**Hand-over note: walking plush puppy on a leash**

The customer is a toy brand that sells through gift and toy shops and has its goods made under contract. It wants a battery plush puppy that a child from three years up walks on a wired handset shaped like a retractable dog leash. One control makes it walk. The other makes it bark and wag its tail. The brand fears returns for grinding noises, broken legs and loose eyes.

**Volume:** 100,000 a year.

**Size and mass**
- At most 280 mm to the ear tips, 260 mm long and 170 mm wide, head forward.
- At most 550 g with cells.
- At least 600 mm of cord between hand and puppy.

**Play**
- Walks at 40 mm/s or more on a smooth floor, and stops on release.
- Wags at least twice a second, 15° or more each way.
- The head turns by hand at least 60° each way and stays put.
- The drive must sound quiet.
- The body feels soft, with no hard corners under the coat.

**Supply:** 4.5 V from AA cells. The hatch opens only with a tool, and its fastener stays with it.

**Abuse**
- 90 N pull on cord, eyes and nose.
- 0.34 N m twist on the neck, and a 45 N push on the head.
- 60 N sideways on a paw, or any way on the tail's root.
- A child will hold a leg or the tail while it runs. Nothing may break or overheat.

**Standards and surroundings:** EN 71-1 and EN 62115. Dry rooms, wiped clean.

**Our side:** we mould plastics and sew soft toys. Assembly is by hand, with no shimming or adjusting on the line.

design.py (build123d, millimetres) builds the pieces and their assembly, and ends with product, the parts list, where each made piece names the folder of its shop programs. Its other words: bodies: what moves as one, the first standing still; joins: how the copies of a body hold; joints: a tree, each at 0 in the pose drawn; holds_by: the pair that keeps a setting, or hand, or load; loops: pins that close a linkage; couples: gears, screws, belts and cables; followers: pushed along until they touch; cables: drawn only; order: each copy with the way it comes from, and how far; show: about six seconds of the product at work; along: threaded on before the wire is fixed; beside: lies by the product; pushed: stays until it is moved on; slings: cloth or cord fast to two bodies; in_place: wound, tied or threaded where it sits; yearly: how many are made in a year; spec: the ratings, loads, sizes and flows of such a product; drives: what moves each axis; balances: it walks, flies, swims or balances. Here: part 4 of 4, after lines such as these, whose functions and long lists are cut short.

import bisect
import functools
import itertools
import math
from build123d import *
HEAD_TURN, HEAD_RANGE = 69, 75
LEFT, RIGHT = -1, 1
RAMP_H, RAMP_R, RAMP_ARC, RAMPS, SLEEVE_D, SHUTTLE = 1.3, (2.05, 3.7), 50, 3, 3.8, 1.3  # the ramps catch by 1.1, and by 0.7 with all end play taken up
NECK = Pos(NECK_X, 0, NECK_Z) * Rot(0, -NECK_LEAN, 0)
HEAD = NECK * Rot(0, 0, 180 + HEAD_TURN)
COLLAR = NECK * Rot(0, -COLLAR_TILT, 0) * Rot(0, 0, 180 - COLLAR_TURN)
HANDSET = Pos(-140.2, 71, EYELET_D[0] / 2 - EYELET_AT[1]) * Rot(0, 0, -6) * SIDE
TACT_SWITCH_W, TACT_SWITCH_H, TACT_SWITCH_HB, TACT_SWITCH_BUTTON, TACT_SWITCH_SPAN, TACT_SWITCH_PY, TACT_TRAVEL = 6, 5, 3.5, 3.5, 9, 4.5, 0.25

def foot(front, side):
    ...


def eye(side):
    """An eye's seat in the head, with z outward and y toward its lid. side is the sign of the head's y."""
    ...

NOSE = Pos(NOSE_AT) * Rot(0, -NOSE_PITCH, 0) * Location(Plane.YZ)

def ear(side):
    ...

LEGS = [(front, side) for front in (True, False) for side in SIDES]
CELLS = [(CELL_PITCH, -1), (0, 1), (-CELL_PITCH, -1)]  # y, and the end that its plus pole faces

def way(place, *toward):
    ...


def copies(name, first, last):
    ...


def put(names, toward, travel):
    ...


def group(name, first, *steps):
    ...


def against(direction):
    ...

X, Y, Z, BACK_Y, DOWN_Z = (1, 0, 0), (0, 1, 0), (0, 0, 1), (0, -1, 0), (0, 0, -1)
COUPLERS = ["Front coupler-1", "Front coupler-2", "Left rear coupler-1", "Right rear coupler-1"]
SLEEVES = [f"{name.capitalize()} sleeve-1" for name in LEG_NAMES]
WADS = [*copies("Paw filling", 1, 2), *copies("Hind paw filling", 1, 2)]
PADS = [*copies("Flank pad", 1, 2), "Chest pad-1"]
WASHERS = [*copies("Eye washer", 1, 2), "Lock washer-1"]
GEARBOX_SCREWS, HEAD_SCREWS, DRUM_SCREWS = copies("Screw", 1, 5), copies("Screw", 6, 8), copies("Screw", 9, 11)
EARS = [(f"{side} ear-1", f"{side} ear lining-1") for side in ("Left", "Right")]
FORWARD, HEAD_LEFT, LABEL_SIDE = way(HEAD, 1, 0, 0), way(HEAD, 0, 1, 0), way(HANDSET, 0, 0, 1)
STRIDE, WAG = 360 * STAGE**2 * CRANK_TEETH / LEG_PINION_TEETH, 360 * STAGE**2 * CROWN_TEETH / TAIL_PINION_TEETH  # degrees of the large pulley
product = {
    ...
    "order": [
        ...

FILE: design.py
        group("drive", "Left gearbox-1", put("@crank", Y, 60), put("Leg pinion-1", Y, 60), put("Ramp plate-1", Y, 60), put("Selector-1", Y, 60), put("@tail pinion", Y, 60), put("@tail drive", Y, 40),
              put("@clutch", Y, 60), put("@pulley", Y, 60), put("@motor", Y, 55), {"put": ["Belt-1"], "in_place": "wound"}, put("@neck", Y, 40),
              put("Right gearbox-1", Y, 40), put(GEARBOX_SCREWS, Y, 40), put(copies("Hip rod", 1, 2), Y, 80),
              put("Eccentric-1", BACK_Y, 25), put("Eccentric-2", Y, 25), put("Link-1", BACK_Y, 15), put("Link-2", Y, 15), put(COUPLERS[::2], BACK_Y, 15), put(COUPLERS[1::2], Y, 15)),
        group("main board", "Main board-1", put(["Power switch-1", "Switch lever-1"], DOWN_Z, 10), put([*copies("Two-way socket", 1, 3), "Three-way socket-1"], Z, 10)),
        *(group(f"contact {n}", plate, put(f"Cell spring-{n}", (plus, 0, 0), 10)) for n, (plate, (_, plus)) in enumerate(zip(("Bridge contact-1", "Bridge contact-2", "End contact-2"), CELLS), 1)),
        group("back", "Upper shell-1", put([f"Speaker {part}-1" for part in ("basket", "cone", "gasket", "terminals")], DOWN_Z, 45)),
        *(group(f"eye {n}", f"Eye-{n}", put(f"Eye lens-{n}", way(HEAD * eye(side), 0, 0, 1), 10)) for n, side in ((1, 1), (2, -1))),
        *(group(f"ear {n}", back, put(lining, way(HEAD * ear(side), 0, 0, 1), 20)) for n, ((back, lining), side) in enumerate(zip(EARS, (1, -1)), 1)),
        group("face", "Face skin-1", put("Muzzle-1", FORWARD, 30), *(put(f"@ear {n}", way(HEAD * ear(side), 0, 1, 0), 40) for n, side in ((1, 1), (2, -1))), put("Tongue-1", against(FORWARD), 80),
              *(step for name, place, washer in zip(("@eye 1", "@eye 2", "Nose-1"), (eye(1), eye(-1), NOSE), WASHERS)
                for step in (put(name, way(HEAD * place, 0, 0, 1), 20), {"put": [washer], "path": [way(HEAD * place, 0, 0, -8), way(HEAD, -70, 0, 0)]})),
              put("Face filling-1", against(FORWARD), 80)),
        *(group(f"leg {n}", sleeve, put(f"Sole-{n}", way(foot(*which), 0, 0, -1), 15)) for n, (sleeve, which) in enumerate(zip(SLEEVES, LEGS), 1)),
        group("coat", "Body skin-1", put("Tail sleeve-1", Z, 20)),
        group("door", "Battery door-1", put("Screw retainer-1", Z, 10)),
        {"put": ["Lower shell-1"]},
        put("Door insert-1", DOWN_Z, 12),
        put("End contact-1", DOWN_Z, 25), *(put(f"@contact {n}", DOWN_Z, 25) for n in (1, 2, 3)),
        put("@main board", Z, 30), put(copies("Board screw", 1, 4), Z, 30), put([*copies("Two-way plug", 1, 3), "Three-way plug-1"], Z, 20), put("Strain relief-1", Z, 20),
        put("@drive", Z, 70), put("@back", Z, 70), put(copies("Torso screw", 1, 4), DOWN_Z, 35), put("Belly-1", DOWN_Z, 45),
        # The right legs are screwed together first, while the driver can pass the bare bars of the left ones.
        *(step for n in (2, 4, 1, 3) for step in (*({"put": [f"{half} leg shell-{n}"], "path": [[0, 6 * side, 0], [0, 0, -50]]} for half, side in (("Right", RIGHT), ("Left", LEFT))),
                                                  put(f"Leg screw-{n}", BACK_Y, 90))),
        *(put(name, toward, 20) for name, toward in zip(PADS, (BACK_Y, Y, against(X)))),
        put("Tail core-1", Z, 20), put("Body filling-1", Z, 110), put("Tail filling-1", Z, 50),
        put("@coat", Z, 140),  # the cord's free end is drawn out through the pad and the skin first
        *(put(name, way(foot(*which), 0, 0, -1), 60) for n, (which, wad) in enumerate(zip(LEGS, WADS), 1) for name in (wad, f"@leg {n}")),
        put("Collar-1", way(COLLAR, 0, 0, 1), 40), put("Throat-1", way(NECK, 0, 0, 1), 20),
        put("Left skull-1", HEAD_LEFT, 45), put("Right skull-1", against(HEAD_LEFT), 45), put(HEAD_SCREWS, against(HEAD_LEFT), 50),
        put("@face", FORWARD, 60), put("Nape filling-1", against(FORWARD), 50), put("Nape skin-1", against(FORWARD), 50),
        {"put": copies("Cell", 1, 3), "path": [[0, 0, -25], [0, 90, 0]]}, {"put": ["@door"], "path": [[3.5, 0, 0], [0, 0, -4], [-6, 0, -10], [0, 90, 0]]}, put("Door screw-1", DOWN_Z, 55),
        # The handset is closed last, on the end of the cord that has come out through the skin.
        group("keys", "Handset board-1", put(["Key switch-1", "Key plunger-1"], way(HANDSET, 0, 1, 0), 10), put(["Key switch-2", "Key plunger-2"], way(HANDSET, 0, 1, 0), 10),
              put("Three-way socket-2", way(HANDSET, 0, -1, 0), 10), put("Three-way plug-2", way(HANDSET, 0, -1, 0), 10)),
        group("handset back", "Handset back-1", {"put": ["Button-2"], "path": [way(HANDSET, 0, -12, 0), way(HANDSET, 0, 0, 20)]}),
        group("handset", "Handset front-1", {"put": ["Button-1"], "path": [way(HANDSET, 0, -12, 0), way(HANDSET, 0, 0, -20)]}, put("@keys", against(LABEL_SIDE), 25), put("Cord stop-1", against(LABEL_SIDE), 25),
              put("@handset back", against(LABEL_SIDE), 25), put([*DRUM_SCREWS, "Bow screw-1"], against(LABEL_SIDE), 25), put("Label-1", LABEL_SIDE, 5)),
        put("@handset", Z, 100),
    ],
    "show": [
        {"move": {"walk button": TACT_TRAVEL, "neck": -HEAD_TURN}, "seconds": 0.8},
        {"move": {"pulley": -2 * STRIDE}, "seconds": 2.4, "steady": True},
        {"move": {"walk button": 0, "bark button": TACT_TRAVEL, "ramp plate": SHUTTLE, "neck": 0}, "seconds": 0.8},
        {"move": {"pulley": 3 * WAG - 2 * STRIDE}, "seconds": 1.6, "steady": True},
        {"move": {"bark button": 0, "ramp plate": 0}, "seconds": 0.4},
    ],
    "beside": ["Handset front-1"],
    "spec": {"grams": 468, "volts": 4.5, "loads": [{"joint": "neck", "newton_metres": 0.34}]},
}
